**Hand-over after the customer visit: hull cleaning crawler robot**

The customer makes yacht-care equipment and sells it through chandlers and service dealers. It wants a tethered robot that cleans a yacht's hull afloat and shows the pilot the work, so that owners need neither diver nor haul-out. It expects to sell 500 a year. Dealers must be able to change wearing parts on the quay with hand tools.

What it has to do:
- Stay on glass fibre, aluminium and wooden hulls, upright or overhead, with at least 30 N, without scraping the antifouling.
- Travel at 0.25 m/s or more, steer both ways, and clean a path at least 250 mm wide.
- Catch loosened growth larger than 0.2 mm, as marinas now ask.
- Work in sea water to 10 m on a 20 m tether. The deck supply leaves 24 V and 200 W continuous at the robot.
- Send live pictures from murky water. The dealer must be able to trim the view by a few degrees.

Handling:
- At most 12 kg dry, and neutral in sea water.
- It must fit a deck locker 500 x 500 mm and 550 mm high, with the tether attached.
- Crews will haul it out by the tether and drag it over the rail by hand. Allow 300 N on the tether from any side, and 300 N on the handhold.
- No opening in its top may let a 12 mm test finger reach a moving part.

Works cost should stay under €1,500, for a list price near €5,000.

The customer assembles in house. It has lathes, mills, a router, a welding bench and a small paint shop. Its regular suppliers cover foundry work, sheet metal, plastics, rubber, extrusions, textiles, gears, plating and electronics.

# The design

**What the brief turns into**

A neutral robot has no weight to climb with, so the motors work mainly against grip, brush and water. The hard loads come on deck: 300 N on tether or handle. At 10 m the dry spaces see 1 bar.

**Holding on and catching growth**

1. *One propeller holds the robot.* Magnets fail on glass fibre, aluminium and wood. The propeller draws water from under the floor and throws it out at the crown. At an estimated 24 m³/h through the 68 mm duct the jet runs at 1.84 m/s and pushes with 1025 x 0.0067 x 1.84 = 13 N. A rubber lip, 240 x 114 mm and 8 mm off the hull, keeps about 1 kPa of suction under the floor: another 27 N.

2. *The filter sits inside.* A hose to a filter on deck would drag on a neutral robot. A 180 micron nylon bag stands over two intakes with non-return flaps. If it clogs and sees 0.08 bar, its 244 x 53 mm plan lifts with about 100 N, so six hooks hold its hem. It comes out with the floor, which two quarter-turn locks release.

3. *The brush is soft and split.* Two 150 mm halves can turn at different speeds when the robot steers. The 68 mm brush reaches 7 mm below the rollers. Its 0.15 mm nylon should push back with only about 4 N, which spares both paint and hold.

**Fitting three motors into the width**

4. *One dry box holds all three.* Motors inside the rollers would displace the 1.8 litres of foam that I need there, and add wet cables. Instead two gearmotors lie back to back with the pump motor upright between them. Each is 98 mm long with its face 132 mm from the centre, so it ends 5.5 mm from the 57 mm pump motor. Drive train and covers bring the width to 425 mm.

5. *The body floods.* Only box, camera and lamps stay dry. Foam in the rollers and six blocks bring the displacement to 10.6 litres, which balances 10.9 kg.

**Moving and steering**

6. *Rollers carry, tracks connect.* Four soft 105 mm half rollers, part sponge and part rubber fins, run on fixed 10 mm axles. A T5 belt drives each rear one from 18 to 42 teeth, and the track turns the front one. Guide wheels press the track down until its lugs hang 1 mm off a flat hull; they take hold where the rollers sink in or the hull bulges.

7. *Torque at each axis.*
   - Tracks: 36 N of net hold at a friction of 0.9 gives 16 N a side, or 0.85 N m at the roller and 0.36 at the motor. I allow 0.3 N m for each brush half, which turns 2.13 times as fast as the motor: 0.64 N m. The sum is 1.0 N m, against 1.3 rated.
   - Belt: the motor's 2.5 N m limit pulls 175 N at a 14.3 mm radius. Nine teeth in mesh bear about 200 N.
   - Bearing: a 608 sits 21.5 mm from the belt's middle in an aluminium carrier. The carrier's 27 mm nose rests in a 27.2 mm seat in the side wall, so the wall takes the belt's pull and the gears stay in mesh.
   - Brush: a 32:20 gear pair reverses it, and a 16:12 belt brings it to 294 rpm.
   - Propeller: it needs about 0.3 N m at 2,800 rpm; the motor gives 0.32.
   - Camera: two squeezed rubber rings hold its ±3° tilt with about 0.4 N m.

**Surviving the deck**

8. *The tether pulls on the chassis, not on the shell.* A clamp on the 3 mm shell would load the crown and tie the shell to the tether. The clamp is screwed to a pyramid of 2 mm stainless plate, bolted through both side walls. A soft sleeve leads the slack away from the outlet.

9. *The handle is screwed on from inside.* It is 20 mm HDPE with a 115 x 48 mm opening. A stainless plate inside the shell spreads the load of its two screws.

10. *The outlet has a grille* with gaps of 8 mm at most. Bars round the duct leave slots under 4 mm, so the 5 mm cables cannot reach the blades. The vent notch in each side of the skirt, above the track, is 8 mm wide too, as 12 mm would let the finger in; the shell vents more slowly for it.

**Keeping sea water out and heat moving**

11. Carriers, pump cap and heat sink are hard-anodised 6061 and lead heat to the sea. Zinc anodes guard the carriers and cap beside their stainless screws and shafts. The pump shaft has two lip seals under a slinger. A plugged port lets the closed box be tried with a vacuum, and a probe in its keel warns of a leak.

12. One board serves everything. 200 W at 24 V draws 8.3 A, which drops 4.4 V in the tether's two 1.3 mm² cores, so the deck box feeds 28.5 V. Camera and lamp cables enter through glands and have 400 mm loops, so the shell lifts clear before they are unplugged. The controller stops the motors if the link is lost. With both tracks at their limit the robot would draw 11.3 A, so the controller also caps the total at 200 W, by easing the tracks and not the pump.

**Making 500 a year under €1,500**

- Shell: vacuum-formed ASA, then routed. The cost aim leaves no room for a second injection mould as large as the chassis's. The pod faces and rear skirt lean 25 and 28° the same way, so it leaves its tool along that slant.
- Chassis, floor, covers, duct, roller caps and wheels: moulded ASA. Box, lid and propeller: glass-filled PP. All have draft; surfaces where mould halves shut on each other lean about 3°. One side cover fits both sides, which saves a mould.
- Pulleys, idlers and guide wheels: moulded acetal. The drive pulley is moulded over a stainless hub.
- Track, wraps, lip, boot and slot seals: pressed rubber.
- Camera housing, carriers, pump cap, heat sink, axles and pins: turned, since these need sealing seats or close fits but no moulds.
- Anchor, strips and backing plate: laser-cut 316. Foam and sponge: cut from stock. Handle: routed. Tether clamp: milled.
- Bought: motors, belts, brush rollers, bearings, seals, camera module, lamps, connectors.

**Assembly**

1. Build the gearmotors into their carriers and plug these into the box. Fit board, heat sink, pump and duct to the lid. Close the box and vacuum-test it.
2. Fit pins, foam and anchor to the chassis, then lower the box in.
3. Slide the rollers onto their axles and fit the circlips. Add brush, slot seals, guide wheels, tracks, belts and pulleys, then the outer wheel halves and side covers.
4. Through the open floor, turn each drive belt's eccentric tensioner to 90 N and lock it. Fit the floor with its bag.
5. Screw the tether clamp to the anchor, plug in the shell's cables and screw the shell down. Add propeller and outlet cover, then trim in water.

**Service:** with a cover off, three screws release each outer wheel half; with both halves off, the track is free, and the drive belt follows once its tensioner is slackened and the idler drawn off. Two side screws free the brush axle, which draws out through a cover.

**Check against the brief**

| Target | Verdict |
|---|---|
| Hold 30 N | To be tested; 40 N estimated with a clean bag, less 4 from the brush |
| Spare the antifouling | To be tested |
| 0.25 m/s | Met: 59 rpm x 330 mm = 0.32 m/s |
| Steer both ways | Not shown: the sides drive separately, in both directions, but the axles are 335 mm apart and the half rollers' middles only 162 mm, so the rollers scrub sideways in a turn; the turning moment has to be worked out, and the scrub tried on antifouling |
| Path 250 mm | Missed in one pass: the brush is 2 x 150 mm wide, but the 8 mm strip between the halves needs an overlapping pass |
| Catch over 0.2 mm | Missed, as some growth escapes ahead of the lip; the 180 micron mesh is to be tested |
| 10 m depth | To be tested at 1 bar |
| 24 V, 200 W, 20 m | Met: 28.5 V less 4.4 V in the tether leaves 24.1 V, and the controller caps the draw at 8.3 A, or 200 W |
| View | Trim met, ±3°; picture in murky water to be tested |
| 12 kg, neutral | To be tested; the parts add up to about 10.9 kg, above my own 9.5 kg aim |
| 500 x 500 x 550 mm | Met by the robot, 440 x 425 x 460 mm over rollers and tether sleeve; room for the coiled tether to be tested |
| 300 N on tether and handle | To be tested, once the anchor is changed as below |
| 12 mm finger | Met: gaps of 8 mm at most at the outlet, and 8 mm notches in the skirt above the tracks |
| Quay service | To be tested with a dealer |
| €1,500 | Not costed; formed shell, shared side cover and bought drives serve it |

**Weak spots still open**

- The pump motor has little torque in reserve, and the 0.3 N m leaves out the drag of its two shaft seals. The propeller's torque is still to be measured, with the bag clean and clogged; if the sum passes 0.32 N m, the pump needs a stronger motor.
- A clogging bag costs flow and hold. Hold goes with the square of the flow, so 8 % less flow already brings the net 36 N down to 30. How much growth the bag takes before that has to be measured; if it is too little, the bag must grow.
- A full fore-and-aft tether pull should move the clamp's mouth about 4 mm. The boot has 1.5 mm of room to the shell and 0.8 mm to the outlet cover, so it will lean on them and load the crown after all. Before release the anchor must be made stiffer, or set farther from the outlet with wider notches.
- The drive belt has only about 14 % in hand at the motor's limit.
- Beside the pump's 5 A and 0.5 A for the rest, the 200 W cap leaves each track 1.4 A when both work hard. That gives about 1.2 N m: enough for the 1.0 in the sum above, but it costs push in heavy growth.

**Escaping growth and an uncleaned strip**

The model that follows doesn't have these two changes yet, nor the anchor's, and all three hold up its release.

- Suction lip: the brush works ahead of it, so some growth will escape; it must run round the brush too, yet come off to let the brush halves out. Hold and flow have to be worked out again, and the catch tested, as the brush throws growth forward, towards the lip's gap.
- Brush halves: their innermost tufts must lean in over the strip between them. There they will sweep the 3 mm hanger of the brush axle at every turn, so their wear has to be tested.

design.py (build123d, millimetres) builds the pieces and their assembly, and ends with product, the parts list, where each made piece names the folder of its shop programs. Its other words: bodies: what moves as one, the first standing still; joins: how the copies of a body hold; joints: a tree, each at 0 in the pose drawn; stops: copies that meet at the end of a range; couples: gears, screws, belts and cables; rolls: how it runs on the floor; order: each copy with the way it comes from, and how far; show: about six seconds of the product at work; along: threaded on before the wire is fixed; limbs: a latch, tab or flap that bends as part of its piece; yearly: how many are made in a year; spec: the ratings, loads, sizes and flows of such a product; drives: what moves each axis; harnesses: wires and cables with their ends, holds and runs, cut to length. Part 1 of 4:

FILE: design.py
"""Tethered hull cleaning crawler: a flooded, formed shell on a tracked chassis, with a dry motor box and one ducted propeller."""
import functools
import math

from build123d import *


# The camera looks toward -y, and +x is the robot's left. Pairs in brackets are (y, z).
WALL = 3
COVE_R, ROOT_R = WALL / 2, 1  # inside corners of mouldings: between walls, and at the roots of ribs and bosses
DRAFT, SHUT_OFF = 0.6, 3.1  # degrees: on plastic, and where a mould's halves shut on each other
SLOPE, SHUT_SLOPE = math.tan(math.radians(DRAFT)), math.tan(math.radians(SHUT_OFF))
SIDES = (1, -1)
CORNERS = [(s, t) for s in SIDES for t in SIDES]
QUARTERS = (0, 90, 180, 270)
PILOT = {2.9: 2.3, 3.5: 2.7, 4.2: 3.3}  # cored holes for thread-forming screws

# Rollers
AXLE_Y, ROLLER_D = 167.5, 105
AXLE_Z = ROLLER_D / 2
AXLE_D, AXLE_END, EYE_PLAY = 10, 197, 0.1
CIRCLIP_X, CIRCLIP_T, CIRCLIP_GROOVE = 184, 1, (9.6, 1.1)  # the groove's diameter and width to DIN 471
TUBE_D, TUBE_WALL, TUBE_X, TUBE_LONG = 75, 2, 7.5, 150
KEY_W, KEY_H, CATCH_X, CATCH_HOLE = 10, 6, 17, 8
CAP_D, CAP_T = 84, 3.5
SPIGOT_LONG = 10
SPONGE_X, SPONGE_LONG, SPONGE_BORE = 8, 74, 72.5
FIN_ROWS, FIN_ROW, FINS, FIN_T, PIP_D = 3, 24, 16, 1.8, 2
FLOAT_X, FLOAT_D, FLOAT_THICK, FLOAT_THIN, FLOAT_HOLE, FLOAT_SLIT = 27.5, 73, 25, 20, 16, 2
SEPARATOR_T = 1
BUSH_D, BUSH_LONG, BUSH_FLANGE, BUSH_FLANGE_D, CAP_BOSS = 12, 14, 1, 18, 1
BUSH_PLAY = 0.05  # the bore is E10 once the bush is pressed in
SPACER_D, SPACER_BORE, SPACER_T = 29, 10.3, 3

# Tracks and belts: pitch, land inside the pitch line, back outside it, tooth height, root and tip widths
T10 = (10, 0.9, 1.7, 2.5, 5.3, 3.5)  # T10 teeth to ISO 17396
T5 = (5, 0.42, 0.55, 1.2, 2.65, 1.8)  # T5 teeth to ISO 17396
TRACK_X, TRACK_W, TRACK_TEETH = 164, 25, 92
CORD_W, CORD_T, TRACK_TIGHT = 21, 0.6, 0.3  # the track is made 0.3 smaller all round, 0.2 % short: 40 N of preload on cords of 20 kN
LUG_H, LUG_ROOT, LUG_TIP = 5, 8, 5.5
BELT_W = 10
WHEEL_X = TUBE_X + TUBE_LONG
WHEEL_D, WHEEL_TEETH, WHEEL_BELT_TEETH, WHEEL_RIBS = 85, 25, 42, 12
WHEEL_FLANGE, WHEEL_RIM, WHEEL_GROOVE = 6, 7.5, 11
WHEEL_LONG = WHEEL_FLANGE + WHEEL_RIM + WHEEL_GROOVE
WHEEL_SCREW_R, WHEEL_HUB = 21, BUSH_LONG

# Drive train
MOTOR_Z = 69
PULLEY_TEETH, IDLER_TEETH, BRUSH_TEETH = 18, 16, 12  # nine teeth in mesh bear 200 N; the motor pulls 175 at its limit
DRIVE_BELT_TEETH, BRUSH_BELT_TEETH, BRUSH_BELT_SPAN = 100, 33, 47.6  # the span takes up the play of idler and brush
TENSIONER, TENSIONER_TURN, ECCENTRIC, ECCENTRIC_D, TENSION_D, TENSION_W = (90, 52.5), -90, 2, 13, 30, 13
HEX_BAR, HUB_D, HUB_LONG = 17, 18, 20
TENSION_FLANGE, STUD_D, STUD_LONG, STUD_FLATS, STUD_HEX = 17, 6, 13, 4, 5
MODULE, DRIVE_GEAR, IDLER_GEAR, GEAR_X, GEAR_W, BACKLASH = 1.5, 32, 20, 190, 7, 0.4
PULLEY_X, IDLER_X, IDLER_PIN_END = 170, 178, 203
DRIVE_BELT_X, BRUSH_BELT_X = WHEEL_X + WHEEL_LONG - WHEEL_GROOVE / 2, (IDLER_X + GEAR_X) / 2  # the belts' middles
SHAFT_D, SHAFT_FLAT = 8, 3
GEARMOTOR_X, GEARMOTOR_D, GEARBOX_LONG, CAN_LONG, ENCODER_LONG, GEARMOTOR_PCD = 132, 42, 36, 50, 12, 35
SEAL_D, SEAL_W, BEARING_W, BEARING_SEAT, CARRIER_LIP = 22, 7, 7, 21.99, 1.5
CARRIER_D, CARRIER_SPIGOT, CARRIER_LONG, CARRIER_FLANGE, CARRIER_SCREW_R = 68, 48, 17, 4, 29.5
CARRIER_NOSE, CARRIER_REACH = 27, 35
CARRIER_GROOVE = (6, 2.7, 1.3)  # from the motor's face, width, depth
ANODE_LONG, ANODE_W, ANODE_T, CARRIER_ANODE_R = 18, 6, 4, 30

# Brush and guide wheels
LOW_Z, BRUSH_Y, GUIDE_YS = 27, -63, (0, 63)
BRUSH_D, BRUSH_CORE, BRUSH_LONG, TUFTS, TUFT_ROWS, TUFT_TIP = 68, 30, 150, 10, 24, 6
TUFT_LONG = (BRUSH_D - BRUSH_CORE) / 2 + 1
SQUARE, SQUARE_WALL, SQUARE_X, SQUARE_LONG = 16, 1, 4, 156
PLUG_LONG, PLUG_FLANGE, BRUSH_AXLE_D = 14, 2.4, 8
GUIDE_D, GUIDE_TREAD, GUIDE_X, GUIDE_LONG = 45, 31.5, 160.8, 31.8

# Side covers
COVER_X, COVER_DEEP, COVER_EDGE, COVER_GAP = 196, 12, 7, 1.5
COVER_OUTLINE = [(128, 15, 14), (147, 23, 14), (208, 23, 22), (214, 68, 42), (152, 119, 80)]  # y, z, corner radius
COVER_RIBS = [(101, 133, 2), (85, 173, 2), (69, 194, 2), (AXLE_Z, 202, 3.5), (37, 196, 2)]  # z, half length, radius
BOSS_X, SOCKET_D, POCKET_D = 193, 10.15, 11.4
WASHER_X, THROUGH_END, FUNNEL_X, FUNNEL_D = 200, 199.9, 188.5, 15.5
POST_Y, POST_Z, DIMPLE_Z = 101, 111, 74

# Chassis
SIDE_X, FLOOR_Z, DECK_Z = 159, 19, 137
DECK_X, DECK_Y = 189, 179
WELL_Y, ARCH_R = 100, 64.5
COLLAR_H, SHELL_BOSS_H = 1.5, 17
HOOD_R, HOOD_FLAT, BULKHEAD_Y = 35.5, 3, -62
SEAT_X, SEAT_Y = 138, 50
BLOCK_LONG, BLOCK_T, BLOCK_H, BLOCK_Z, REAR_BLOCK = 135, 35, 45, 138, (106, 130)
INTAKE_X, INTAKE_Y, INTAKE_LONG, INTAKE_W, INTAKE_H = 56, 74, 96, 24, 11
FLAP_T, FLAP_Y, FLAP_PITCH, STRIP_T = 1.5, 52, 70, 1.5
RIM_Y, RIM_LONG, RIM_W, RIM_R, RIM_H = 68.5, 244, 53, 6, 12
BAG_H, BAG_T, BAND_W, BAND_T, HOOP_X, HOOP_W, HOOP_R, HOOP_WIRE, HOOP_SOCKET = 74, 0.3, 6, 1.5, 115, 39, 8, 2.5, 9
HOOKS, HOOK_PITCH, HOOK_Z, HOOK_W, HOOK_H, HOOK_OUT, HOOK_DROOP, EYELET_D = 3, 85, 11.5, 3, 2.4, 2.5, 0.6, 4  # along each long side of the bag's rim
HOOK_WINDOW = (6.5, 5)
LIP_Y, LIP_LONG, LIP_W, LIP_R, LIP_T, LIP_RIM, LIP_GAP = 38, 240, 114, 12, 1.5, 5, 8

# Motor box
BOX_X, BOX_Y, KEEL_Y, BOX_BOTTOM, BOX_Z, LID_Z = 136, 40, 16, 33, 113, 148
BOX_WALL, BOX_FLANGE, FLANGE_X, FLANGE_Y = 3.5, 4.5, 146, 56
BOX_COVE_R = 2
LID_SCREW_XS = (-119, -72, -25, 25, 72, 119)
GASKET_X, GASKET_Y, GASKET_R, GASKET_CORD = 137, 41, 9, 3
BOARD_X, BOARD_Z, BOARD_LONG, BOARD_W, BOARD_R, BOARD_T, BOARD_HOLES = 84, 137, 92, 68, 3, 1.6, (82, 56)
SINK_X, SINK_D, SINK_FLANGE, SINK_FLOOR, SINK_BORE, SINK_SCREW_R, LID_COLLAR = 99, 66, 3, 3, 41, 29, 8.5
PAD_D, PAD_T, PAD_SQUEEZE = 46, 1.5, 0.3
TETHER_SOCKET, CAMERA_GLAND, LAMP_GLANDS, TEST_PORT = (-105, 17), (-70, -19), {1: (-95, -19), -1: (-118, -8)}, (-70, 12)  # x, y

# Pump
PUMP_D, PUMP_LONG, PUMP_Z, PUMP_PCD = 57, 115, 170, 40
TOWER_D, TOWER_FLANGE_D, TOWER_T, TOWER_SCREW_R, NOSE_Z = 66, 100, 4, 43.5, 190
DUCT_BORE, DUCT_Z, DUCT_RIBS, DUCT_FOOT = 68, 210, 6, 5
GUARD_SLOTS, BAR_DEEP, DUCT_SCREWS, CAP_ANODE_Y = 48, 2.6, (88, 29), 46.3
SLINGER_D, SLINGER_T, SLINGER_GAP = 26, 3, 0.8
PROP_D, PROP_Z, PROP_HUB, PROP_HUB_H, PROP_SOCKET = 67, 220, 15, 22, 18
BLADES, BLADE_TURN, BLADE_ARC, BLADE_PITCH, BLADE_T = 3, 110, 90, 72, 2.4
CLIP_Y, CLIP_Z, CLIP_BOSS, CLIP_T, CLIP_REACH, CABLE_D = -47.5, 161, 5.8, 1, 9, 5
OUTLET_D, CROWN_Z, GRILLE_RINGS = 86, 294, (15, 25)
LATCH_AT, LATCH_TURN, LATCH_W, LATCH_H, LATCH_DEEP, LATCH_NIB = BLADE_TURN - 180 / BLADES, 22, 6, 4, 2.7, 0.3
OUTLET_Z = CROWN_Z + 1  # the cover seats on the duct, clear of the formed shell

# Shell
SHELL_T = 3
LEDGE_Z, LEDGE_EDGE, SKIRT_Z, SKIRT_X = 140, 7, 104, 197
SKIRT_NOSE, SKIRT_CORNER, SKIRT_REAR, SKIRT_LEAN, SKIRT_RISE = -211, -183, 189, 28, 7
SKIRT_TIP = (2 * SKIRT_NOSE - SKIRT_CORNER, SKIRT_Z + 2 * SKIRT_RISE)  # the front edge rises toward this point
SHELL_SCREW_X, SHELL_SCREW_Y = 182, 173
OUTLET_HOLE, CAMERA_HOLE, LAMP_HOLE = 80, 60, 24.5
NOTCH_Y, NOTCH_W, NOTCH_Z = -15, 8, 128  # too narrow for a 12 mm finger
POD_TILT, POD_FOOT, POD_EDGE, POD_BLEND, LEDGE_BLEND = 25, 95, 10, 8, 2
DOME = [  # z, half width, front y, rear y, fullness
    (105, 161, -153, 190, 7), (140, 160, -151, 170, 7), (170, 158, -146, 153, 7), (200, 156, -138, 136, 7), (230, 153, -125, 119, 7),
    (255, 146, -109, 105, 7), (273, 130, -93, 93, 6.5), (284, 104, -73, 79, 5.5), (288, 66, -51, 56, 3.5), (289, 46, -38, 41, 2.6)]
CAMERA_POD = [  # crown y, crown z, foot y, x from and to at the ledge, shoulder radius
    (-220, 240, -200, -54, 54, 46), (-185, 255, -165, -55, 55, 47), (-150, 266, -130, -56, 56, 48),
    (-115, 275, -95, -57, 57, 49), (-80, 279, -60, -57, 57, 49), (-45, 276, -25, -56, 56, 48)]
LAMP_POD = [
    (-215, 189, -190, 98, 165, 28), (-175, 211, -150, 96, 171, 30), (-130, 231, -110, 93, 176, 32), (-75, 244, -65, 89, 178, 33),
    (-15, 247, -15, 86, 179, 34), (45, 241, 25, 86, 179, 34), (95, 219, 50, 86, 177, 34), (128, 186, 62, 86, 174, 34),
    (153, 148, 68, 86, 171, 34), (170, 115, 72, 86, 169, 34)]
CAMERA_AT, LAMP_AT = (0, -181, 201), (129, -184, 179)
HANDLE_AT, HANDLE_LEAN, HANDLE_SPAN, HANDLE_H, HANDLE_T = (0, 136, 200), 29.5, 135, 66, 20
HANDLE_EDGE, HANDLE_HOLE, BACKING_T = 4, 24, 1.5

# Camera and lamps, measured outward from the pod's face
RING_D, RING_BORE, RING_T, RING_PCD = 82, 59, 5, 70
MOUNT_D, MOUNT_BORE, MOUNT_LONG = 80, 58, 22
CAPSULE_D, CAPSULE_FACE, CAPSULE_LONG, CAPSULE_TAIL = 56, -2, 44, 8
WINDOW_T, WINDOW_PCD = 4, 47
PIVOT_W, TILT_RANGE = -19, 3
CAN_D, CAN_FACE, CAN_DEEP, CAN_TAPER = 68, -26.8, 62, 9
MODULE_D, MODULE_LONG = 28, 52
SOCKET_OFF, SOCKET_LONG, SOCKET_TAIL, SOCKET_NUT = -16, 3, 12, 2.5
LAMP_D, LAMP_THREAD, LAMP_LONG = 35, 24, 30

# Tether
TETHER_D, TETHER_AT = 9, (9, 50)
CLAMP_Z, CLAMP_H, CLAMP_W, CLAMP_T, CLAMP_SCREWS, CLAMP_SCREW_Z = 248, 62, 35, 22, (17, 34), 241
CLAMP_SLIT, SLIT_LONG, NECK_D, NECK_H, CLAMP_SOCKET, FAIRLEAD_R = 1.2, 36, 21, 29, 20, 2
FRAME_T, TENON, TENON_PLAY, LEG_ROOT, LEG_TIP = 2, 6, 0.15, 12, 9
STAY_Y, STAY_LEAN, STAY_H, STAY_HEAD, GUSSET_PITCH = 138, 23, 168, 15, 30
FOOT_LONG, FOOT_W, FOOT_HOLES, FOOT_Z = 30, 15, 19, 123
FRAME_Y, CLAMP_TOP = TETHER_AT[1] + (CLAMP_T + FRAME_T) / 2, CLAMP_Z + CLAMP_H / 2
SLEEVE_D, SLEEVE_WALL, SLEEVE_RISE, SLEEVE_R, SLEEVE_ARC = 16, 3, 55, 112, 77
SLEEVE_Z = CLAMP_TOP + NECK_H - CLAMP_SOCKET
BOOT_D, BOOT_TIP, BOOT_H = 25, 18.5, 56

BOTTOM = (Align.CENTER, Align.CENTER, Align.MIN)
TOP = (Align.CENTER, Align.CENTER, Align.MAX)


# ---- Shared geometry ----

def radial(r, angle, centre=(0, 0)):
    return centre[0] + r * math.cos(math.radians(angle)), centre[1] + r * math.sin(math.radians(angle))


def heading(a, b):
    return math.degrees(math.atan2(b[1] - a[1], b[0] - a[0]))


def turned(*profile):
    """A body of revolution about z, from (radius, z) corners."""
    with BuildPart() as body:
        with BuildSketch(Plane.XZ):
            with BuildLine():
                Polyline(*profile, close=True)
            make_face()
        revolve(axis=Axis.Z)
    return body.part


def post(d, root, tip):
    """A drafted boss or core pin along z: d across at its tip, wider at its root."""
    return turned((0, root), (d / 2 + abs(tip - root) * SLOPE, root), (d / 2, tip), (0, tip))


def pad(long, wide, root, tip, r=0):
    """A drafted block along z: long x wide at its root, smaller at its tip."""
    less = abs(tip - root) * SLOPE
    with BuildPart() as block:
        for z, off in ((root, 0), (tip, less)):
            with BuildSketch(Plane.XY.offset(z)):
                RectangleRounded(long - 2 * off, wide - 2 * off, r - off) if r else Rectangle(long - 2 * off, wide - 2 * off)
        loft(ruled=True)
    return block.part


def inside_corners(body):
    """The edges at which two faces meet in a sharp inside corner."""
    met, corners = {}, ShapeList()
    for face in body.faces():
        for edge in face.edges():
            normal = face.normal_at(edge @ 0.5)
            if met.setdefault(edge, normal).cross(normal).dot(edge % 0.5) > 0.3:
                corners.append(edge)
    return corners


def side(s, x, y, z, turn=0):
    """A place on the left (s = 1) or right side: z points outward, and x is turned from the rear toward the top."""
    return Plane((s * x, y, z), (0, *radial(1, turn)), (s, 0, 0)).location


def facing(at):
    """The plane of a pod's face."""
    return Plane(at, (1, 0, 0), (0, *radial(-1, POD_TILT)))


HANDLE_PLANE = Plane(HANDLE_AT, (1, 0, 0), (0, *radial(1, HANDLE_LEAN)))
CAMERA = facing(CAMERA_AT).location
LAMPS = [facing((s * LAMP_AT[0], *LAMP_AT[1:])).location for s in SIDES]
HANDLE = HANDLE_PLANE.location


def pitch_r(form, teeth):
    return form[0] * teeth / (2 * math.pi)


class Loop:
    """The pitch line of a toothed belt that runs anticlockwise round wheels (centre, radius); a negative radius bears on its back.
    The first wheel has a groove at the angle `phase`."""

    def __init__(self, form, teeth, wheels, phase):
        self.form, self.teeth, self.legs = form, teeth, []
        pairs = list(zip(wheels, [*wheels[1:], wheels[0]]))
        leaves = [heading(a, b) - 90 + math.degrees(math.asin((r - r_end) / math.dist(a, b))) for (a, r), (b, r_end) in pairs]
        for ((a, r), (b, r_end)), leave, onward in zip(pairs, leaves, [*leaves[1:], leaves[0]]):
            turn = (onward - leave) % math.copysign(360, r_end)
            self.legs.append((a, r, b, r_end, leave, math.sqrt(math.dist(a, b) ** 2 - (r - r_end) ** 2), math.radians(turn) * r_end))
        self.long = sum(run + wrap for *_, run, wrap in self.legs)
        _, r, _, r_end, leave, run, _ = self.legs[0]
        pitch = self.long / teeth
        self.first = math.radians((phase - leave) % -360) * r % pitch
        self.phase2 = leave + math.degrees((self.first - run) % pitch / r_end)

    def at(self, s, h):
        """The point s along the pitch line and h outside it."""
        s %= self.long
        for start, r, end, r_end, leave, run, wrap in self.legs:
            if s <= run:
                return radial(s, leave + 90, radial(r + h, leave, start))
            if s <= run + wrap + 1e-9:
                return radial(r_end + h, leave + math.degrees((s - run) / r_end), end)
            s -= run + wrap

    def stations(self, every=1):
        return [self.first + k * self.long / self.teeth for k in range(0, self.teeth, every)]

    def outline(self, h):
        s = 0
        with BuildSketch() as loop:
            with BuildLine():
                for *_, run, wrap in self.legs:
                    Line(self.at(s, h), self.at(s + run, h))
                    ThreePointArc(*[self.at(s + run + wrap * k / 2, h) for k in range(3)])
                    s += run + wrap
            make_face()
        return loop.sketch

    def band(self, wide, nose=0):
        """nose: the depth of the notch between two teeth, where the mould carries the cords."""
        pitch, land, back, high, root, tip = self.form
        tooth = [(-root / 2, -land), (-tip / 2, -land - high), (tip / 2, -land - high), (root / 2, -land)]
        if nose:
            tooth += [(pitch / 2 + u, h - land) for u, h in ((-0.4, 0), (-0.4, nose), (0.4, nose), (0.4, 0))]
        with BuildPart() as belt:
            with BuildSketch():
                add(self.outline(back))
                Polygon(*[self.at(s + u, h) for s in self.stations() for u, h in tooth], align=None, mode=Mode.SUBTRACT)
            extrude(amount=wide)
        return belt.part


def toothed(form, teeth, root, tip, belt=0):
    """A drafted pulley rim for that belt, with a groove on +x. It has its ISO 17396 diameter at the distance `belt` from its root."""
    _, land, _, high, wide, narrow = form
    with BuildPart() as rim:
        for z, thin in ((root, -belt * SLOPE), (tip, (abs(tip - root) - belt) * SLOPE)):
            outer = pitch_r(form, teeth) - land - thin
            inner = outer - high - 0.2
            mouth, floor = math.degrees((wide / 2 + 0.25 + thin) / outer), math.degrees((narrow / 2 + 0.1 + thin) / inner)
            with BuildSketch(Plane.XY.offset(z)):
                with BuildLine():
                    for k in range(teeth):
                        a, b = 360 * k / teeth, 360 * (k + 1) / teeth
                        Polyline(radial(outer, a - mouth), radial(inner, a - floor), radial(inner, a + floor), radial(outer, a + mouth))
                        ThreePointArc(radial(outer, a + mouth), radial(outer, (a + b) / 2), radial(outer, b - mouth))
                make_face()
        loft(ruled=True)
    return rim.part


def gear(teeth, z):
    """An involute spur gear of 20 degrees from z upward, with a tooth on +x."""
    pitch = MODULE * teeth / 2
    base, root, tip = pitch * math.cos(math.radians(20)), pitch - 1.25 * MODULE, pitch + MODULE
    involute = lambda r: math.tan(math.acos(base / r)) - math.acos(base / r)
    half = lambda r: math.degrees((math.pi * MODULE - BACKLASH) / (4 * pitch) + involute(pitch) - involute(r))
    radii = [base + (tip - base) * (k / 4) ** 1.5 for k in range(5)]
    with BuildPart() as wheel:
        with BuildSketch(Plane.XY.offset(z)):
            with BuildLine():
                for k in range(teeth):
                    a, b = 360 * k / teeth, 360 * (k + 1) / teeth
                    for s in SIDES:
                        Line(radial(root, a + s * half(base)), radial(base, a + s * half(base)))
                        Spline(*[radial(r, a + s * half(r)) for r in radii])
                    ThreePointArc(radial(tip, a - half(tip)), radial(tip, a), radial(tip, a + half(tip)))
                    ThreePointArc(radial(root, a + half(base)), radial(root, (a + b) / 2), radial(root, b - half(base)))
            make_face()
        extrude(amount=GEAR_W)
    return wheel.part


def flatted(root, tip):
    """The core of a bore for an 8 mm shaft with a flat on +x."""
    with BuildPart() as core:
        for z, play in ((root, 0.02 + abs(tip - root) * SLOPE), (tip, 0.02)):
            with BuildSketch(Plane.XY.offset(z)):
                Circle(SHAFT_D / 2 + play)
                with Locations((SHAFT_FLAT + play + SHAFT_D / 2, 0)):
                    Rectangle(SHAFT_D, SHAFT_D, mode=Mode.SUBTRACT)
        loft(ruled=True)
    return core.part


# The train of one side: motor pulley to rear wheel, track to front wheel, gears to the idler, idler to brush.
FRONT, REAR, MOTOR, BRUSH = (-AXLE_Y, AXLE_Z), (AXLE_Y, AXLE_Z), (0, MOTOR_Z), (BRUSH_Y, LOW_Z)
GEAR_SPAN = MODULE * (DRIVE_GEAR + IDLER_GEAR) / 2
GEAR_LINE = heading(MOTOR, BRUSH) - math.degrees(math.acos((GEAR_SPAN ** 2 + math.dist(MOTOR, BRUSH) ** 2 - BRUSH_BELT_SPAN ** 2) / (2 * GEAR_SPAN * math.dist(MOTOR, BRUSH))))
IDLER = radial(GEAR_SPAN, GEAR_LINE, MOTOR)
TENSION_AT = radial(ECCENTRIC, TENSIONER_TURN, TENSIONER)
TRACK_WHEELS = [*[(at, pitch_r(T10, WHEEL_TEETH)) for at in (REAR, FRONT)], *[((y, LOW_Z), GUIDE_TREAD / 2 + T10[1] + T10[3]) for y in GUIDE_YS]]
TRACK = Loop(T10, TRACK_TEETH, [(at, r - TRACK_TIGHT) for at, r in TRACK_WHEELS], 0)
DRIVE_BELT = Loop(T5, DRIVE_BELT_TEETH, [(REAR, pitch_r(T5, WHEEL_BELT_TEETH)), (MOTOR, pitch_r(T5, PULLEY_TEETH)), (TENSION_AT, -TENSION_D / 2 - T5[2])], 0)
IDLER_TURN = GEAR_LINE + 180 + 180 / IDLER_GEAR - (DRIVE_BELT.phase2 - GEAR_LINE) * DRIVE_GEAR / IDLER_GEAR
BRUSH_BELT = Loop(T5, BRUSH_BELT_TEETH, [(IDLER, pitch_r(T5, IDLER_TEETH)), (BRUSH, pitch_r(T5, BRUSH_TEETH))], IDLER_TURN)
PINS = [(-POST_Y, POST_Z), (POST_Y, POST_Z), *[(y, LOW_Z) for y in GUIDE_YS]]
WALL_PINS = [*PINS, IDLER, TENSIONER]


# ---- Shell ----

def dome_rings():
    turns = [math.pi / 2 + math.pi * k / 32 for k in range(64)]
    reach = lambda t, n: (abs(math.cos(t)) ** n + abs(math.sin(t)) ** n) ** (-1 / n)
    return [[Vector(half * math.cos(t) * reach(t, n), (front + rear) / 2 + (rear - front) / 2 * math.sin(t) * reach(t, n), z) for t in turns]
            for z, half, front, rear, n in DOME]


def pod_rings(rows, lean):
    rings = []
    for y, z, foot, x0, x1, r in rows:
        below, above = (math.tan(math.radians(lean)) * h for h in (LEDGE_Z - POD_FOOT, z - LEDGE_Z))
        with BuildLine() as arch:
            FilletPolyline((x0 - below, foot, POD_FOOT), (x0 + above, y, z), (x1 - above, y, z), (x1 + below, foot, POD_FOOT), radius=r)
        line = arch.wire()
        points = [line @ (k / 24) for k in range(25)]
        rings.append(points if points[0].X < points[-1].X else points[::-1])
    return rings


def lofted(rings, inset, closed):
    """A smooth body through rings of points, or the body that lies `inset` within it."""
    curves = [Edge.make_spline(r, periodic=closed, parameters=list(range(len(r) + closed))) for r in rings]
    body = Solid.make_loft([Wire([c] if closed else [c, Edge.make_line(c @ 1, c @ 0)]) for c in curves])
    if not inset:
        return body
    face = body.faces().sort_by(SortBy.AREA)[-1]
    moved = [[p - face.normal_at(p) * inset for p in ring] for ring in rings]
    for k in (0, -1):  # the end sections stay flat
        a, b, c = (rings[k][len(rings[k]) * i // 3] for i in range(3))
        normal = (b - a).cross(c - a).normalized()
        level = moved[k][0] if closed and k else a
        moved[k] = [p - normal * (p - level).dot(normal) for p in moved[k]]
    return lofted(moved, 0, closed)


def pod(rows, lean, at, inset):
    face = facing(at).offset(-inset)
    with BuildPart() as body:
        add(lofted(pod_rings(rows, lean), inset, False))
        split(bisect_by=face, keep=Keep.BOTTOM)
        nose = body.faces().filter_by(GeomType.PLANE).sort_by_distance(face.origin)[0]
        fillet(nose.edges().sort_by(SortBy.LENGTH)[-1], POD_EDGE - inset)
    return body.part


def skirt(inset, low):
    """The ledge with its bowed front and sloping rear, down to z = low."""
    half, rear = SKIRT_X - inset, SKIRT_REAR + 100
    with BuildPart() as body:
        with BuildSketch(Plane.XY.offset(low)):
            with BuildLine():
                ThreePointArc((-half, SKIRT_CORNER + 0.75 * inset), (0, SKIRT_NOSE + inset), (half, SKIRT_CORNER + 0.75 * inset))
                Polyline((half, SKIRT_CORNER + 0.75 * inset), (half, rear), (-half, rear), (-half, SKIRT_CORNER + 0.75 * inset))
            make_face()
        extrude(amount=LEDGE_Z - inset - low)
        draft(body.faces().filter_by(Axis.X), Plane.XY.offset(LEDGE_Z - 15), 3)
        split(bisect_by=Plane((0, SKIRT_REAR, LEDGE_Z), z_dir=(0, *radial(1, SKIRT_LEAN))).offset(-inset), keep=Keep.BOTTOM)
        fillet([e for e in body.edges() if e.bounding_box().size.Z > 1], 14 - inset)
        fillet(body.faces().sort_by(Axis.Z)[-1].edges(), LEDGE_EDGE - inset)
    return body.part


@functools.cache
def hood(inset):
    """The dome with its three pods and the outlet's boss."""
    dome, lamp = lofted(dome_rings(), inset, True), pod(LAMP_POD, 6, LAMP_AT, inset)
    pods = [pod(CAMERA_POD, 4, CAMERA_AT, inset), lamp, lamp.mirror(Plane.YZ)]
    with BuildPart() as boss:
        add(turned((0, CROWN_Z - 16), (62 - 1.25 * inset, CROWN_Z - 16), (50 - 0.5 * inset, CROWN_Z - inset), (0, CROWN_Z - inset)))
        fillet(boss.edges().sort_by(Axis.Z)[-1], 5 - inset)
    with BuildPart() as body:
        add([dome, *pods])
        split(bisect_by=Plane.XY.offset(LEDGE_Z - 6))
        seams = [e for e in body.edges() if LEDGE_Z - 5 < (e @ 0.5).Z and dome.shell().distance_to(e @ 0.5) < 0.01 and min(p.distance_to(e @ 0.5) for p in pods) < 0.01]
        fillet(seams, POD_BLEND + inset)
        add(boss.part)
        fillet(body.faces().filter_by(GeomType.CONE).edges().filter_by(GeomType.BSPLINE), 4 + inset)
    return body.part


def cover_outline(grow=0):
    """A side cover's outline in (y, z)."""
    corners = [*COVER_OUTLINE, *[(-y, z, r) for y, z, r in COVER_OUTLINE[::-1]]]
    with BuildSketch() as outline:
        Polygon(*[c[:2] for c in corners], align=None)
        for y, z, r in corners:
            fillet(outline.vertices().sort_by_distance((y, z, 0))[0], r)
        if grow:
            offset(amount=grow)
    return outline.sketch


def moulding(inset, low=SKIRT_Z):
    """The whole form within the shell's outer face (inset 0) or its inner face."""
    with BuildPart() as form:
        add([hood(inset), skirt(inset, low)])
        ledge = form.faces().filter_by(Axis.Z).sort_by(Axis.Z)[1]
        fillet(ledge.inner_wires()[0].edges(), LEDGE_BLEND + inset)
    return form.part


def side_opening():
    """The skirt's cut-out round a side cover, with its vent notch."""
    with BuildSketch() as opening:
        add(cover_outline(COVER_GAP))
        with Locations((NOTCH_Y, NOTCH_Z - 10)):
            SlotCenterToCenter(20, NOTCH_W, rotation=90)
    return opening.sketch


def crown_opening():
    """The outlet, with the tether's notch."""
    with BuildSketch() as opening:
        Circle(OUTLET_HOLE / 2)
        SlotCenterPoint(Vector(TETHER_AT) / 2, TETHER_AT, BOOT_D + 3)
    return opening.sketch


SHELL_HOLES = [*[(Pos(s * SHELL_SCREW_X, t * SHELL_SCREW_Y, LEDGE_Z), 5.5) for s, t in CORNERS], *[(HANDLE * Pos(s * HANDLE_SPAN / 2, 0), 5) for s in SIDES],
               *[(CAMERA * Pos(*radial(RING_PCD / 2, a)), 4.5) for a in QUARTERS], *[(place, LAMP_HOLE) for place in LAMPS], (CAMERA, CAMERA_HOLE)]


@functools.cache
def make_shell():
    (outer_rim, *outer), (inner_rim, *inner) = (moulding(inset).faces().sort_by(Axis.Z) for inset in (0, SHELL_T))
    with BuildPart() as shell:
        add(Solid(Shell([*outer, *inner, Face(outer_rim.outer_wire(), [inner_rim.outer_wire()])])))
        with BuildSketch(Plane.YZ):  # trim: round the side covers, their notches, and the rising front
            add(side_opening())
            Polygon((SKIRT_CORNER, SKIRT_Z), SKIRT_TIP, (SKIRT_TIP[0], SKIRT_Z - 5), (SKIRT_CORNER, SKIRT_Z - 5), align=None)
        extrude(amount=SKIRT_X + 10, both=True, mode=Mode.SUBTRACT)
        with BuildSketch(Plane.XY.offset(CROWN_Z + 1)):
            add(crown_opening())
        extrude(amount=-20, mode=Mode.SUBTRACT)
        for place, d in SHELL_HOLES:
            with Locations(place):
                Cylinder(d / 2, 4 * SHELL_T, rotation=(0, 0, 30), mode=Mode.SUBTRACT)
    return shell.part


def cover_dish(inset):
    """A side cover's body, or the room in it; z runs outward from its rim."""
    with BuildPart() as dish:
        with BuildSketch(Plane.XY.offset(-inset)):
            add(cover_outline(-inset))
        extrude(amount=COVER_DEEP, taper=2)
        fillet(dish.faces().sort_by(Axis.Z)[-1].edges(), COVER_EDGE - inset)
    return dish.part


COVER_HOLES = [FRONT, REAR, BRUSH, *PINS]
THROUGH_HOLES = [(s * BRUSH_Y, LOW_Z) for s in SIDES]


def make_side_cover():
    """One cover serves both sides."""
    boss_end, seat, idler_face, mouth = BOSS_X - COVER_X, AXLE_END - COVER_X, GEAR_X + GEAR_W + 0.5 - COVER_X, FUNNEL_X - COVER_X
    through = BRUSH_AXLE_D / 2 + 0.075
    idlers = [(s * y, z) for s in SIDES for y, z in (IDLER, TENSIONER)]
    with BuildPart() as bosses:
        with Locations(*COVER_HOLES):
            add(post(15.4, COVER_DEEP - 1, boss_end))
        with Locations(*idlers):  # sockets for the pins of idler and tensioner
            add(post(12, COVER_DEEP - 1, idler_face))
        with BuildPart(mode=Mode.INTERSECT):
            add(cover_dish(1))
            with Locations(*COVER_HOLES):
                Cylinder(9, 5, align=TOP)
    with BuildPart() as cover:
        add(cover_dish(0))
        with Locations((0, DIMPLE_Z, COVER_DEEP)):  # dimple
            Cone(5, 6, 0.3, align=TOP, mode=Mode.SUBTRACT)
        for z, half, r in COVER_RIBS:
            with BuildSketch(Plane.XY.offset(COVER_DEEP - 0.3)):
                with Locations((0, z)):
                    SlotOverall(2 * half, 2 * r)
                split(bisect_by=Plane.XZ.offset(-z))
            revolve(axis=Axis((0, z, COVER_DEEP - 0.3), (1, 0, 0)))
        with Locations(FRONT, REAR):  # raised rings round the axle screws
            add(turned((0, COVER_DEEP - 1), (10.5, COVER_DEEP - 1), (9, COVER_DEEP + 3.5), (8, COVER_DEEP + 4.5), (0, COVER_DEEP + 4.5)))
        add(cover_dish(WALL), mode=Mode.SUBTRACT)
        add(bosses.part)
        with Locations(*COVER_HOLES):
            add(turned((0, boss_end), (SOCKET_D / 2 + 0.6, boss_end), (SOCKET_D / 2 + 0.04, boss_end + 0.6), (SOCKET_D / 2, seat), (2.75, seat), (2.75, seat + WALL), (0, seat + WALL)), mode=Mode.SUBTRACT)
            add(post(POCKET_D, COVER_DEEP + 5, WASHER_X - COVER_X), mode=Mode.SUBTRACT)
        with Locations(FRONT, REAR):  # funnels that catch the axles first, and spread them against the track's pull
            add(turned((FUNNEL_D / 2, mouth), (FUNNEL_D / 2 + 1.3, mouth), (FUNNEL_D / 2 + 1.5, COVER_DEEP - 1), (7, COVER_DEEP - 1), (7, boss_end), (SOCKET_D / 2 + 0.6, boss_end)))
        fillet([e for e in inside_corners(cover) if round(e.center().Z, 2) == COVER_DEEP - WALL], ROOT_R)
        with Locations(*THROUGH_HOLES):  # the brush's axle draws out here, and its halves swing down out of their belts
            add(turned((0, seat), (through + 0.3, seat), (through, seat + 0.3), (through, seat + WALL), (0, seat + WALL)), mode=Mode.SUBTRACT)
        with Locations(*idlers):
            add([post(SHAFT_D + 0.1, idler_face, COVER_DEEP - WALL), turned((0, idler_face), (SHAFT_D / 2 + 0.7, idler_face), (0, idler_face + SHAFT_D / 2 + 0.7))], mode=Mode.SUBTRACT)
    return cover.part


LATCH_IN = DUCT_BORE / 2 - LATCH_DEEP
LATCH_BACK, LATCH_TOE, LATCH_UNDER = -LATCH_W / 2 - 0.1, LATCH_W / 2 + 4, -LATCH_H - 0.1


def make_outlet_cover():
    """A finger guard on the duct's mouth. Its three hooks turn under the duct's lugs, with the swirl of the jet, and a nib on each clicks in behind."""
    bore, rim, skirt_in, skirt_out = DUCT_BORE / 2, OUTLET_D / 2, DUCT_BORE / 2 + WALL + 0.3, OUTLET_HOLE / 2 - 0.4
    foot, heel, nib = LATCH_UNDER - 5, LATCH_BACK - 6, LATCH_W / 2 + 0.1
    with BuildPart() as hook:
        with BuildSketch(Plane.YZ):
            Polygon((heel + 0.1, WALL), (heel, 0), (heel + 0.4, foot), (LATCH_BACK, foot), (LATCH_TOE - 0.1, LATCH_UNDER - 1.8), (LATCH_TOE, LATCH_UNDER - 0.5),
                    (nib + 1.2, LATCH_NIB - LATCH_H), (nib + 0.6, LATCH_NIB - LATCH_H), (nib, LATCH_UNDER), (LATCH_BACK, LATCH_UNDER), (LATCH_BACK - (WALL - LATCH_UNDER) * SHUT_SLOPE, WALL), align=None)
        extrude(amount=bore, dir=(1, 0, 0))
        add(turned((LATCH_IN, WALL), (LATCH_IN - 0.1, 0), (LATCH_IN + 0.1, foot), (bore - 0.45, foot), (bore - 0.25, 0), (bore + 1, 0), (bore + 1, WALL)), mode=Mode.INTERSECT)
    with BuildPart() as cover:
        add(turned((bore, 0), (skirt_in, 0), (skirt_in + 0.15, -6), (skirt_in + 0.8, -7), (skirt_out - 0.15, -7), (skirt_out, 0), (rim, 0), (rim - 0.1, WALL + 1),
                   (rim - 5, WALL + 1), (rim - 6, WALL), (bore, WALL)))
        fillet(cover.edges().group_by(Axis.Z)[-1].sort_by(SortBy.LENGTH)[-1], 2.5)
        with BuildSketch():
            for r in GRILLE_RINGS[::-1]:
                Circle(r + 1)
                Circle(r - 1, mode=Mode.SUBTRACT)
            with PolarLocations(20, 3 * BLADES, LATCH_AT + math.degrees((heel + LATCH_BACK) / 2 / bore)):
                Rectangle(30, 2)
        extrude(amount=WALL)
        add(turned((5, 0), (7.5, 0), (7.2, 7), (6.2, 8), (0, 8), (0, 5.5), (4.8, 5.5)))
        with PolarLocations(0, BLADES, LATCH_AT):
            add(hook.part)
        for play, deep in ((1.6, WALL + 1), (4, -7)):  # room in rim and skirt to turn past the tether's boot
            with BuildSketch():
                with BuildLine(mode=Mode.PRIVATE):
                    way = CenterArc((0, 0), math.hypot(*TETHER_AT), heading((0, 0), TETHER_AT), LATCH_TURN)
                SlotArc(way, BOOT_D + play)
            extrude(amount=deep, taper=-1, mode=Mode.SUBTRACT)
    return cover.part


def handle_outline():
    half, bar = HANDLE_SPAN / 2, HANDLE_T / 2
    with BuildSketch() as outline:
        Polygon((half + bar, 0), (half + bar, HANDLE_H), (-half - bar, HANDLE_H), (-half - bar, 0), (bar - half, 0),
                (bar - half, HANDLE_H - 18), (half - bar, HANDLE_H - 18), (half - bar, 0), align=None)
        fillet(outline.vertices().group_by(Axis.Y)[1], 10)
        fillet(outline.vertices().group_by(Axis.Y)[-1], 26)
    return outline.sketch


def make_handle():
    with BuildPart() as handle:
        extrude(handle_outline(), amount=HANDLE_T / 2, both=True)
        fillet([e for f in handle.faces().filter_by(Axis.Z) for e in f.edges() if e.center().Y > 1], HANDLE_EDGE)
        with Locations(Plane.XZ):
            with GridLocations(HANDLE_SPAN, 0, 2, 1):
                Hole(PILOT[4.2] / 2, HANDLE_HOLE)
    return handle.part


def make_backing_plate():
    with BuildPart() as plate:
        with BuildSketch():
            RectangleRounded(HANDLE_SPAN + HANDLE_T, HANDLE_T, 5)
            with GridLocations(HANDLE_SPAN, 0, 2, 1):
                Circle(2.25, mode=Mode.SUBTRACT)
            SlotOverall(HANDLE_SPAN - 2 * HANDLE_T, HANDLE_T - 8, mode=Mode.SUBTRACT)
        extrude(amount=BACKING_T)
    return plate.part


def make_sleeve():
    """A soft hose: it keeps the slack tether off the outlet, and bends to follow a pull."""
    with BuildPart() as sleeve:
        with BuildLine(Plane.XZ):
            Line((0, 0), (0, SLEEVE_RISE))
            JernArc((0, SLEEVE_RISE), (0, 1), SLEEVE_R, -SLEEVE_ARC)
        with BuildSketch():
            Circle(SLEEVE_D / 2)
            Circle(SLEEVE_D / 2 - SLEEVE_WALL, mode=Mode.SUBTRACT)
        sweep()
    return sleeve.part


def make_boot():
    """Stretched over the clamp's neck and the sleeve; its taper spreads a side pull's bend along the tether."""
    neck, sleeve = NECK_D / 2 - 0.4, SLEEVE_D / 2 - 0.3
    return turned((neck + 0.5, 0), (BOOT_D / 2, 0), (BOOT_D / 2, NECK_H + 4), (BOOT_TIP / 2, BOOT_H), (sleeve, BOOT_H), (sleeve, NECK_H + 1), (sleeve + 0.5, NECK_H + 0.5),
                  (neck, NECK_H + 0.5), (neck, 1))


# ---- Rollers and tracks; z runs outward along the axle ----

TUBE_BORE = TUBE_D - 2 * TUBE_WALL
BARB_Z, BARB_WINDOW = CAP_T + CATCH_X - 3.1, (6.5, 2.8)


def make_roller_tube():
    with BuildPart() as tube:
        Cylinder(TUBE_D / 2, TUBE_LONG, align=BOTTOM)
        Hole(TUBE_BORE / 2)
        with BuildSketch(Plane.YZ):  # notch for the end cap's key
            SlotCenterToCenter(2 * KEY_H, KEY_W, rotation=90)
        extrude(amount=TUBE_D, mode=Mode.SUBTRACT)
        with Locations((0, 0, CATCH_X)):
            Cylinder(CATCH_HOLE / 2, TUBE_D + 2, rotation=(90, 0, 0), mode=Mode.SUBTRACT)
    return tube.part


def barb_cores():
    """The two blades that reach the end cap's barbs through its flange; their backs and sides lean, to shut on the core."""
    with BuildPart() as blades:
        for z in (0, BARB_Z + 0.3):
            with BuildSketch(Plane.XY.offset(z)):
                with Locations((0, TUBE_BORE / 2 - 0.7 + z * SLOPE)):
                    Rectangle(BARB_WINDOW[0] - 2 * z * SHUT_SLOPE, BARB_WINDOW[1] - z * (SLOPE + SHUT_SLOPE), align=(Align.CENTER, Align.MIN))
        loft(ruled=True)
        mirror(about=Plane.XZ)
    return blades.part


def make_end_cap():
    """A keyed slip fit; two spring fingers catch in the tube's holes, through which they are pressed to let go."""
    r, top, hub = TUBE_BORE / 2, CAP_T + FLOAT_X - SEPARATOR_T - TUBE_X, BUSH_LONG - CAP_BOSS
    with BuildPart() as cap:
        add(turned((BUSH_D / 2, -CAP_BOSS), (9, -CAP_BOSS), (9.2, 0), (CAP_D / 2 - 1, 0), (CAP_D / 2, 1), (CAP_D / 2, CAP_T), (r - 0.25, CAP_T), (r - 0.45, top - 1), (r - 1, top), (r - 2.4, top),
                   (r - 2.6, CAP_T), (9.2, CAP_T), (9, hub), (BUSH_D / 2, hub)))
        with Locations((r, 0)):
            add(pad(3, KEY_W - 0.3, CAP_T, CAP_T + KEY_H))
        with GridLocations(13.5, 2 * r - 3, 2, 2):
            add(pad(3.5, 6, top, CAP_T), mode=Mode.SUBTRACT)
        add(barb_cores(), mode=Mode.SUBTRACT)
        with BuildSketch(Plane.YZ):
            Polygon((r - 1.2, BARB_Z), (r + 0.7, BARB_Z), (r + 0.7, BARB_Z + 0.6), (r - 1.2, top - 0.2), align=None)
            mirror(about=Plane.YZ)
        extrude(amount=2, both=True)
        for radius in (20, 27):  # flood holes
            with PolarLocations(radius, 6, 30):
                Hole(2)
    return cap.part


def make_inner_wheel():
    r, step = TUBE_BORE / 2, WHEEL_FLANGE + WHEEL_RIM
    web = WHEEL_LONG - WALL
    with BuildPart() as wheel:
        add(turned((0, -SPIGOT_LONG), (r - 0.7, -SPIGOT_LONG), (r - 0.15, 1 - SPIGOT_LONG), (r - 0.05, 0), (TUBE_D / 2 - 0.5, 0), (TUBE_D / 2 - 0.3, WALL), (WHEEL_D / 2 - 2.7, WALL),
                   (WHEEL_D / 2 - 2.4, 0), (WHEEL_D / 2 - 0.8, 0), (WHEEL_D / 2 - 0.1, 0.8), (WHEEL_D / 2, WHEEL_FLANGE), (0, WHEEL_FLANGE)))
        with PolarLocations((TUBE_D + WHEEL_D) / 4 - 1.5, WHEEL_RIBS, 15):  # ribs behind the flange
            add(pad(4.5, 1.8, WALL, 0.5))
        add(toothed(T10, WHEEL_TEETH, WHEEL_FLANGE, step))
        add(toothed(T5, WHEEL_BELT_TEETH, step, WHEEL_LONG, WHEEL_GROOVE / 2))  # the drive belt runs under the track
        add(turned((0, -SPIGOT_LONG), (r - 2.2, -SPIGOT_LONG), (r - 2.5, step - WALL), (29, step - WALL), (28.8, web), (9.2, web), (9, WHEEL_LONG - WHEEL_HUB),
                   (0, WHEEL_LONG - WHEEL_HUB)), mode=Mode.SUBTRACT)
        with PolarLocations(WHEEL_SCREW_R, 3):
            add(post(7.5, web, web - 9))
            add(post(PILOT[3.5], web - 9, WHEEL_LONG), mode=Mode.SUBTRACT)
        fillet([e for e in inside_corners(wheel) if round(e.center().Z, 2) in (step - WALL, web)], COVE_R)
        with Locations((-WHEEL_SCREW_R, 0)):  # takes the peg that lines up the teeth of both halves
            Hole(2.6)
        Hole(BUSH_D / 2)
    return wheel.part


def make_outer_wheel():
    """Centres on the bush's flange, and lifts off over it when its three screws are out: that frees track and drive belt."""
    top, bore = WHEEL_RIM + WALL, BUSH_FLANGE_D / 2 + 0.1
    with BuildPart() as wheel:
        add(toothed(T10, WHEEL_TEETH, WHEEL_RIM, 0))
        add(turned((0, WHEEL_RIM), (WHEEL_D / 2, WHEEL_RIM), (WHEEL_D / 2, top - 1), (WHEEL_D / 2 - 1, top), (0, top)))
        add(turned((0, top), (29.2, top), (29, WALL), (bore + 0.05, WALL), (bore, 0.3), (bore + 0.3, 0), (0, 0)), mode=Mode.SUBTRACT)
        add(turned((31.9, 0), (34.1, 0), (33.95, WHEEL_RIM), (32.05, WHEEL_RIM)), mode=Mode.SUBTRACT)
        with PolarLocations(WHEEL_SCREW_R, 3):
            Hole(1.9)
        with Locations((-WHEEL_SCREW_R, 0)):
            add(post(4.9, 0, -2))
    return wheel.part


def make_finned_wrap():
    bore, back = TUBE_D / 2 - 0.8, TUBE_D / 2 + 2.2
    with BuildPart() as row:
        with BuildSketch(Plane.XY.offset(0.5)):
            with PolarLocations((back - 1 + AXLE_Z) / 2, FINS):
                Rectangle(AXLE_Z - back + 1, FIN_T)
        extrude(amount=FIN_ROW - 1)
        with BuildSketch(Plane.XY.offset(4), Plane.XY.offset(FIN_ROW - 4 - FIN_T)):
            with PolarLocations(back, FINS, 180 / FINS):
                Polygon((-1, -4.5), (9, -3), (9, 3), (-1, 4.5), align=None)
        extrude(amount=FIN_T)
        with Locations(*[Plane((0, 0, FIN_ROW / 2), z_dir=(*radial(1, (k + 0.5) * 360 / FINS), 0)) for k in range(FINS)]):
            add(turned((0, back - 1), (PIP_D / 2 + 0.5, back - 1), (PIP_D / 2 - 0.5, back + 1.2), (0, back + 1.2)))
    with BuildPart() as wrap:
        add(turned((bore, 0), (back, 0), (back, FIN_ROWS * FIN_ROW), (bore, FIN_ROWS * FIN_ROW)))
        with Locations(*[Location((0, 0, k * FIN_ROW), (0, 0, k * 180 / FINS)) for k in range(FIN_ROWS)]):
            add(row.part)
    return wrap.part


def ring(bore, d, long):
    with BuildPart() as body:
        Cylinder(d / 2, long, align=BOTTOM)
        Hole(bore / 2)
    return body.part


def make_sponge():
    return ring(SPONGE_BORE, ROLLER_D, SPONGE_LONG)


def float_disc(thick):
    """Closed-cell foam of 60 kg/m3; the discs lie in a core tube and not right under the wrap."""
    with BuildPart() as disc:
        add(ring(FLOAT_HOLE, FLOAT_D, thick))
        Box(TUBE_D, FLOAT_SLIT, thick, align=(Align.MIN, Align.CENTER, Align.MIN), mode=Mode.SUBTRACT)
    return disc.part


def make_float():
    return float_disc(FLOAT_THICK)


def make_trim_float():
    return float_disc(FLOAT_THIN)


def make_separator():
    with BuildPart() as disc:
        add(ring(AXLE_D + 4, TUBE_BORE + 1, SEPARATOR_T))
        with PolarLocations(22, 4):
            Hole(6)
    return disc.part


def make_spacer():
    return ring(SPACER_BORE, SPACER_D, SPACER_T)

def make_track():
    back = T10[2]
    with BuildPart() as track:
        add(TRACK.band(TRACK_W, T10[1] - CORD_T / 2))
        with BuildSketch(mode=Mode.PRIVATE) as lug:
            Polygon((-1, -LUG_ROOT / 2), (LUG_H, -LUG_TIP / 2), (LUG_H, LUG_TIP / 2), (-1, LUG_ROOT / 2), align=None)
            fillet(lug.vertices().group_by(Axis.X)[-1], 1.5)
        with BuildSketch():
            with Locations(*[Location(TRACK.at(s, back), heading(TRACK.at(s, 0), TRACK.at(s, back))) for s in TRACK.stations(2)]):
                add(lug.sketch)
        extrude(amount=TRACK_W)
        add(make_track_cords(), mode=Mode.SUBTRACT)
    return track.part


def make_track_cords():
    with BuildPart() as ply:
        with BuildSketch(Plane.XY.offset((TRACK_W - CORD_W) / 2)):
            add(TRACK.outline(CORD_T / 2))
            add(TRACK.outline(-CORD_T / 2 - 0.02), mode=Mode.SUBTRACT)
        extrude(amount=CORD_W)
    return ply.part


THREAD_DEEP = 13


def tapped_rod(d, long):
    """A rod with M5 in both ends."""
    with BuildPart() as rod:
        Cylinder(d / 2, long, align=BOTTOM)
        chamfer(rod.edges().filter_by(GeomType.CIRCLE), 0.5)
        with Locations((0, 0, 0), (0, 0, long)):
            Cylinder(2.5, 2 * THREAD_DEEP, mode=Mode.SUBTRACT)
    return rod.part


def make_axle():
    """Lies in the chassis' eye; its two circlips keep it and its rollers there while the covers are off."""
    root, wide = CIRCLIP_GROOVE
    with BuildPart() as axle:
        add(tapped_rod(AXLE_D, 2 * AXLE_END))
        with Locations(*[(0, 0, AXLE_END + s * (CIRCLIP_X + CIRCLIP_T / 2) - wide / 2) for s in SIDES]):
            add(ring(root, AXLE_D + 1, wide), mode=Mode.SUBTRACT)
    return axle.part


def make_brush_axle():
    """Ends just under the washers' seats, so that its screws cannot crush the covers."""
    return tapped_rod(BRUSH_AXLE_D, 2 * THROUGH_END)


def make_pin():
    return tapped_rod(AXLE_D, AXLE_END - SIDE_X)


def make_guide_pin():
    """Its spigot fills the hole that takes the brush's axle on the other side."""
    shoulder, end, r = AXLE_END - SIDE_X, THROUGH_END - SIDE_X, BRUSH_AXLE_D / 2
    with BuildPart() as pin:
        add(tapped_rod(AXLE_D, end))
        add(turned((r, shoulder), (AXLE_D, shoulder), (AXLE_D, end), (r - 0.5, end), (r, end - 0.5)), mode=Mode.SUBTRACT)
    return pin.part


# ---- Tether anchor ----

def wall_x(z):
    """A side wall's drafted inner face."""
    return SIDE_X - WALL + 0.3 - (DECK_Z - z) * SLOPE


FOOT_X = wall_x(FOOT_Z - FOOT_W)
FEET = [(FRAME_Y, FOOT_Z, 0), (STAY_Y, FOOT_Z, STAY_LEAN)]  # y, z, lean


def trestle(high, head):
    """An A from side wall to side wall, with a tenon on each foot and two mortises in its head."""
    x = TETHER_AT[0]
    with BuildSketch() as outline:
        with Locations((x, high - head / 2)):
            Rectangle(CLAMP_W, head)
        for s in SIDES:
            root, end = x + s * CLAMP_W / 2, s * (FOOT_X - FRAME_T)
            long = math.hypot(end - root, high)
            tip = LEG_TIP / 2 * long / abs(end - root) - 2
            Polygon(*[(root, high), (root - s * LEG_ROOT * long / high, high), (end - 3 * s, -tip), (end, -tip), (end, tip)][::s], align=None)
            with Locations((end, 0)):
                Rectangle(2 * FRAME_T - 0.4, TENON)
        fillet(outline.vertices().filter_by_position(Axis.Y, high - 2 * LEG_ROOT, high), 5)
        with Locations(*[(x + s * GUSSET_PITCH / 2, high - STAY_HEAD / 2) for s in SIDES]):
            Rectangle(FRAME_T + TENON_PLAY, TENON + TENON_PLAY, mode=Mode.SUBTRACT)
    return outline.sketch


def make_anchor_frame():
    """With the stay it makes a pyramid on four legs, which leads a pull of 300 N from any side past duct, shell and motor box into the side walls."""
    with BuildPart() as frame:
        with BuildSketch():
            add(trestle(CLAMP_TOP - FOOT_Z, CLAMP_H))
            with Locations((TETHER_AT[0], CLAMP_SCREW_Z - FOOT_Z)):
                with GridLocations(*CLAMP_SCREWS, 2, 2):
                    Circle(2.25, mode=Mode.SUBTRACT)
        extrude(amount=FRAME_T)
    return frame.part


def make_anchor_stay():
    """Leans so that its plane meets the frame's beside the fairlead."""
    with BuildPart() as stay:
        extrude(trestle(STAY_H, STAY_HEAD), amount=FRAME_T)
    return stay.part


def make_anchor_gusset():
    """Joins the heads of frame and stay."""
    front, face = FRAME_Y + FRAME_T / 2, radial(-FRAME_T / 2, STAY_LEAN, (STAY_Y, FOOT_Z))
    top, middle, low = (radial(STAY_H - STAY_HEAD * k / 2, 90 + STAY_LEAN, face) for k in range(3))
    with BuildPart() as gusset:
        with BuildSketch():
            Polygon((front, top[1]), (front, CLAMP_Z), (front + 3, CLAMP_Z), low, top, align=None)
            with Locations(Location((front, CLAMP_TOP - STAY_HEAD / 2)), Location(middle, STAY_LEAN)):
                Rectangle(2 * FRAME_T - 0.4, TENON)
        extrude(amount=FRAME_T)
    return gusset.part


def make_anchor_foot():
    with BuildPart() as foot:
        with BuildSketch():
            RectangleRounded(FOOT_LONG, FOOT_W, 3)
            Rectangle(FRAME_T + TENON_PLAY, TENON + TENON_PLAY, mode=Mode.SUBTRACT)
            with GridLocations(FOOT_HOLES, 0, 2, 1):
                Circle(2.25, mode=Mode.SUBTRACT)
        extrude(amount=FRAME_T)
    return foot.part


CLAMP_BORES = [(TETHER_D + 0.1, CLAMP_H + NECK_H), (SLEEVE_D - 0.2, CLAMP_SOCKET)]  # diameter, depth


def make_tether_clamp():
    """Stays on the tether. Its upper screws hold it to the frame, and the lower ones close its slit and squeeze the tether by up to 1.1.
    Its neck is the fairlead: it rises through the shell, clear of it, and ends in a rounded mouth."""
    with BuildPart() as clamp:
        Box(CLAMP_W, CLAMP_T, CLAMP_H)
        with Locations((0, 0, CLAMP_H / 2)):
            Cylinder(NECK_D / 2, NECK_H, align=BOTTOM)
        with Locations((0, 0, CLAMP_H / 2 + NECK_H)):
            for d, deep in CLAMP_BORES:
                Hole(d / 2, deep)
        fillet(clamp.edges().group_by(Axis.Z)[-1].sort_by(SortBy.RADIUS)[0], FAIRLEAD_R)
        chamfer(clamp.edges().filter_by(GeomType.CIRCLE).group_by(Axis.Z)[0], 1)
        with Locations((0, 0, -CLAMP_H / 2)):
            Box(CLAMP_W, CLAMP_SLIT, SLIT_LONG, align=BOTTOM, mode=Mode.SUBTRACT)
        with Locations(Plane.XZ.shift_origin((0, 0, CLAMP_SCREW_Z - CLAMP_Z))):
            with GridLocations(*CLAMP_SCREWS, 2, 2):
                Hole(2)
                Cylinder(2.25, CLAMP_T, align=TOP, mode=Mode.SUBTRACT)
    return clamp.part


# ---- Camera; z = 0 is the pod's face, and z points along the view ----

CAN_GROOVE, SEAL_LAND, LAND_W = (-44, 2.7, 1.5), 53, -35  # the groove: from, width, depth; the land is smaller than the bore with the screw holes
FRICTION_SEAT, FRICTION_X, PIVOT_DEEP = 12, 26.8, 8  # a 6 x 2.5 ring on each pivot holds the tilt with about 0.4 N m
WINDOW_GROOVE = (16.7, 2.7, 1.5)  # inner radius, width, depth
CAN_SCREW_W, MODULE_SCREW_W = -31.5, -50
CAPSULE_END = CAPSULE_FACE - CAPSULE_LONG
TAIL_D, CAN_FLOOR, RING_SEAT, RING_THREAD = 42, 3, 1.5, 10.5


def make_camera_ring():
    with BuildPart() as bezel:
        add(ring(RING_BORE, RING_D, RING_T))
        chamfer(bezel.edges().group_by(Axis.Z)[-1], 0.8)
        with Locations((0, 0, RING_T)):
            with PolarLocations(RING_PCD / 2, 4):
                CounterBoreHole(2.25, 3.75, RING_T - RING_SEAT)
    return bezel.part


def make_camera_mount():
    with BuildPart() as mount:
        with Locations((0, 0, -SHELL_T - MOUNT_LONG)):
            add(ring(MOUNT_BORE, MOUNT_D, MOUNT_LONG))
        chamfer([*mount.edges().group_by(Axis.Z)[-1], mount.edges().group_by(Axis.Z)[0].sort_by(SortBy.RADIUS)[0]], 1)
        with Locations((0, 0, -SHELL_T)):
            with PolarLocations(RING_PCD / 2, 4):
                Hole(2, RING_THREAD)
        with Locations((0, 0, PIVOT_W)):
            Cylinder(1.5, MOUNT_D, rotation=(0, 90, 0), mode=Mode.SUBTRACT)
    return mount.part


def make_camera_body():
    r, land, end = CAPSULE_D / 2 - 0.05, SEAL_LAND / 2 - 0.05, CAPSULE_END - CAPSULE_TAIL
    with BuildPart() as body:
        add(turned((MODULE_D / 2 + 0.05, CAPSULE_FACE), (r, CAPSULE_FACE), (r, LAND_W), (land, LAND_W), (land, CAPSULE_END + 0.5), (land - 0.5, CAPSULE_END), (TAIL_D / 2, CAPSULE_END),
                   (TAIL_D / 2, end), (MODULE_D / 2 + 0.05, end)))
        z, wide, deep = CAN_GROOVE
        with Locations((0, 0, z)):
            add(ring(SEAL_LAND - 2 * deep, CAPSULE_D, wide), mode=Mode.SUBTRACT)
        inner, wide, deep = WINDOW_GROOVE
        with Locations((0, 0, CAPSULE_FACE - deep)):
            add(ring(2 * inner, 2 * (inner + wide), deep), mode=Mode.SUBTRACT)
        with Locations((0, 0, CAPSULE_FACE)):
            with PolarLocations(WINDOW_PCD / 2, 4, 45):
                Hole(1.5, 8)
        for s in SIDES:  # pivots, and the can's screws
            with Locations(side(s, CAPSULE_D / 2, 0, PIVOT_W)):
                CounterBoreHole(1.55, FRICTION_SEAT / 2, CAPSULE_D / 2 - FRICTION_X, PIVOT_DEEP)
            with Locations(side(s, CAPSULE_D / 2, 0, CAN_SCREW_W)):
                Hole(1.5, 8)
        with Locations(side(1, TAIL_D / 2, 0, MODULE_SCREW_W)):
            Hole(2, 9)
    return body.part
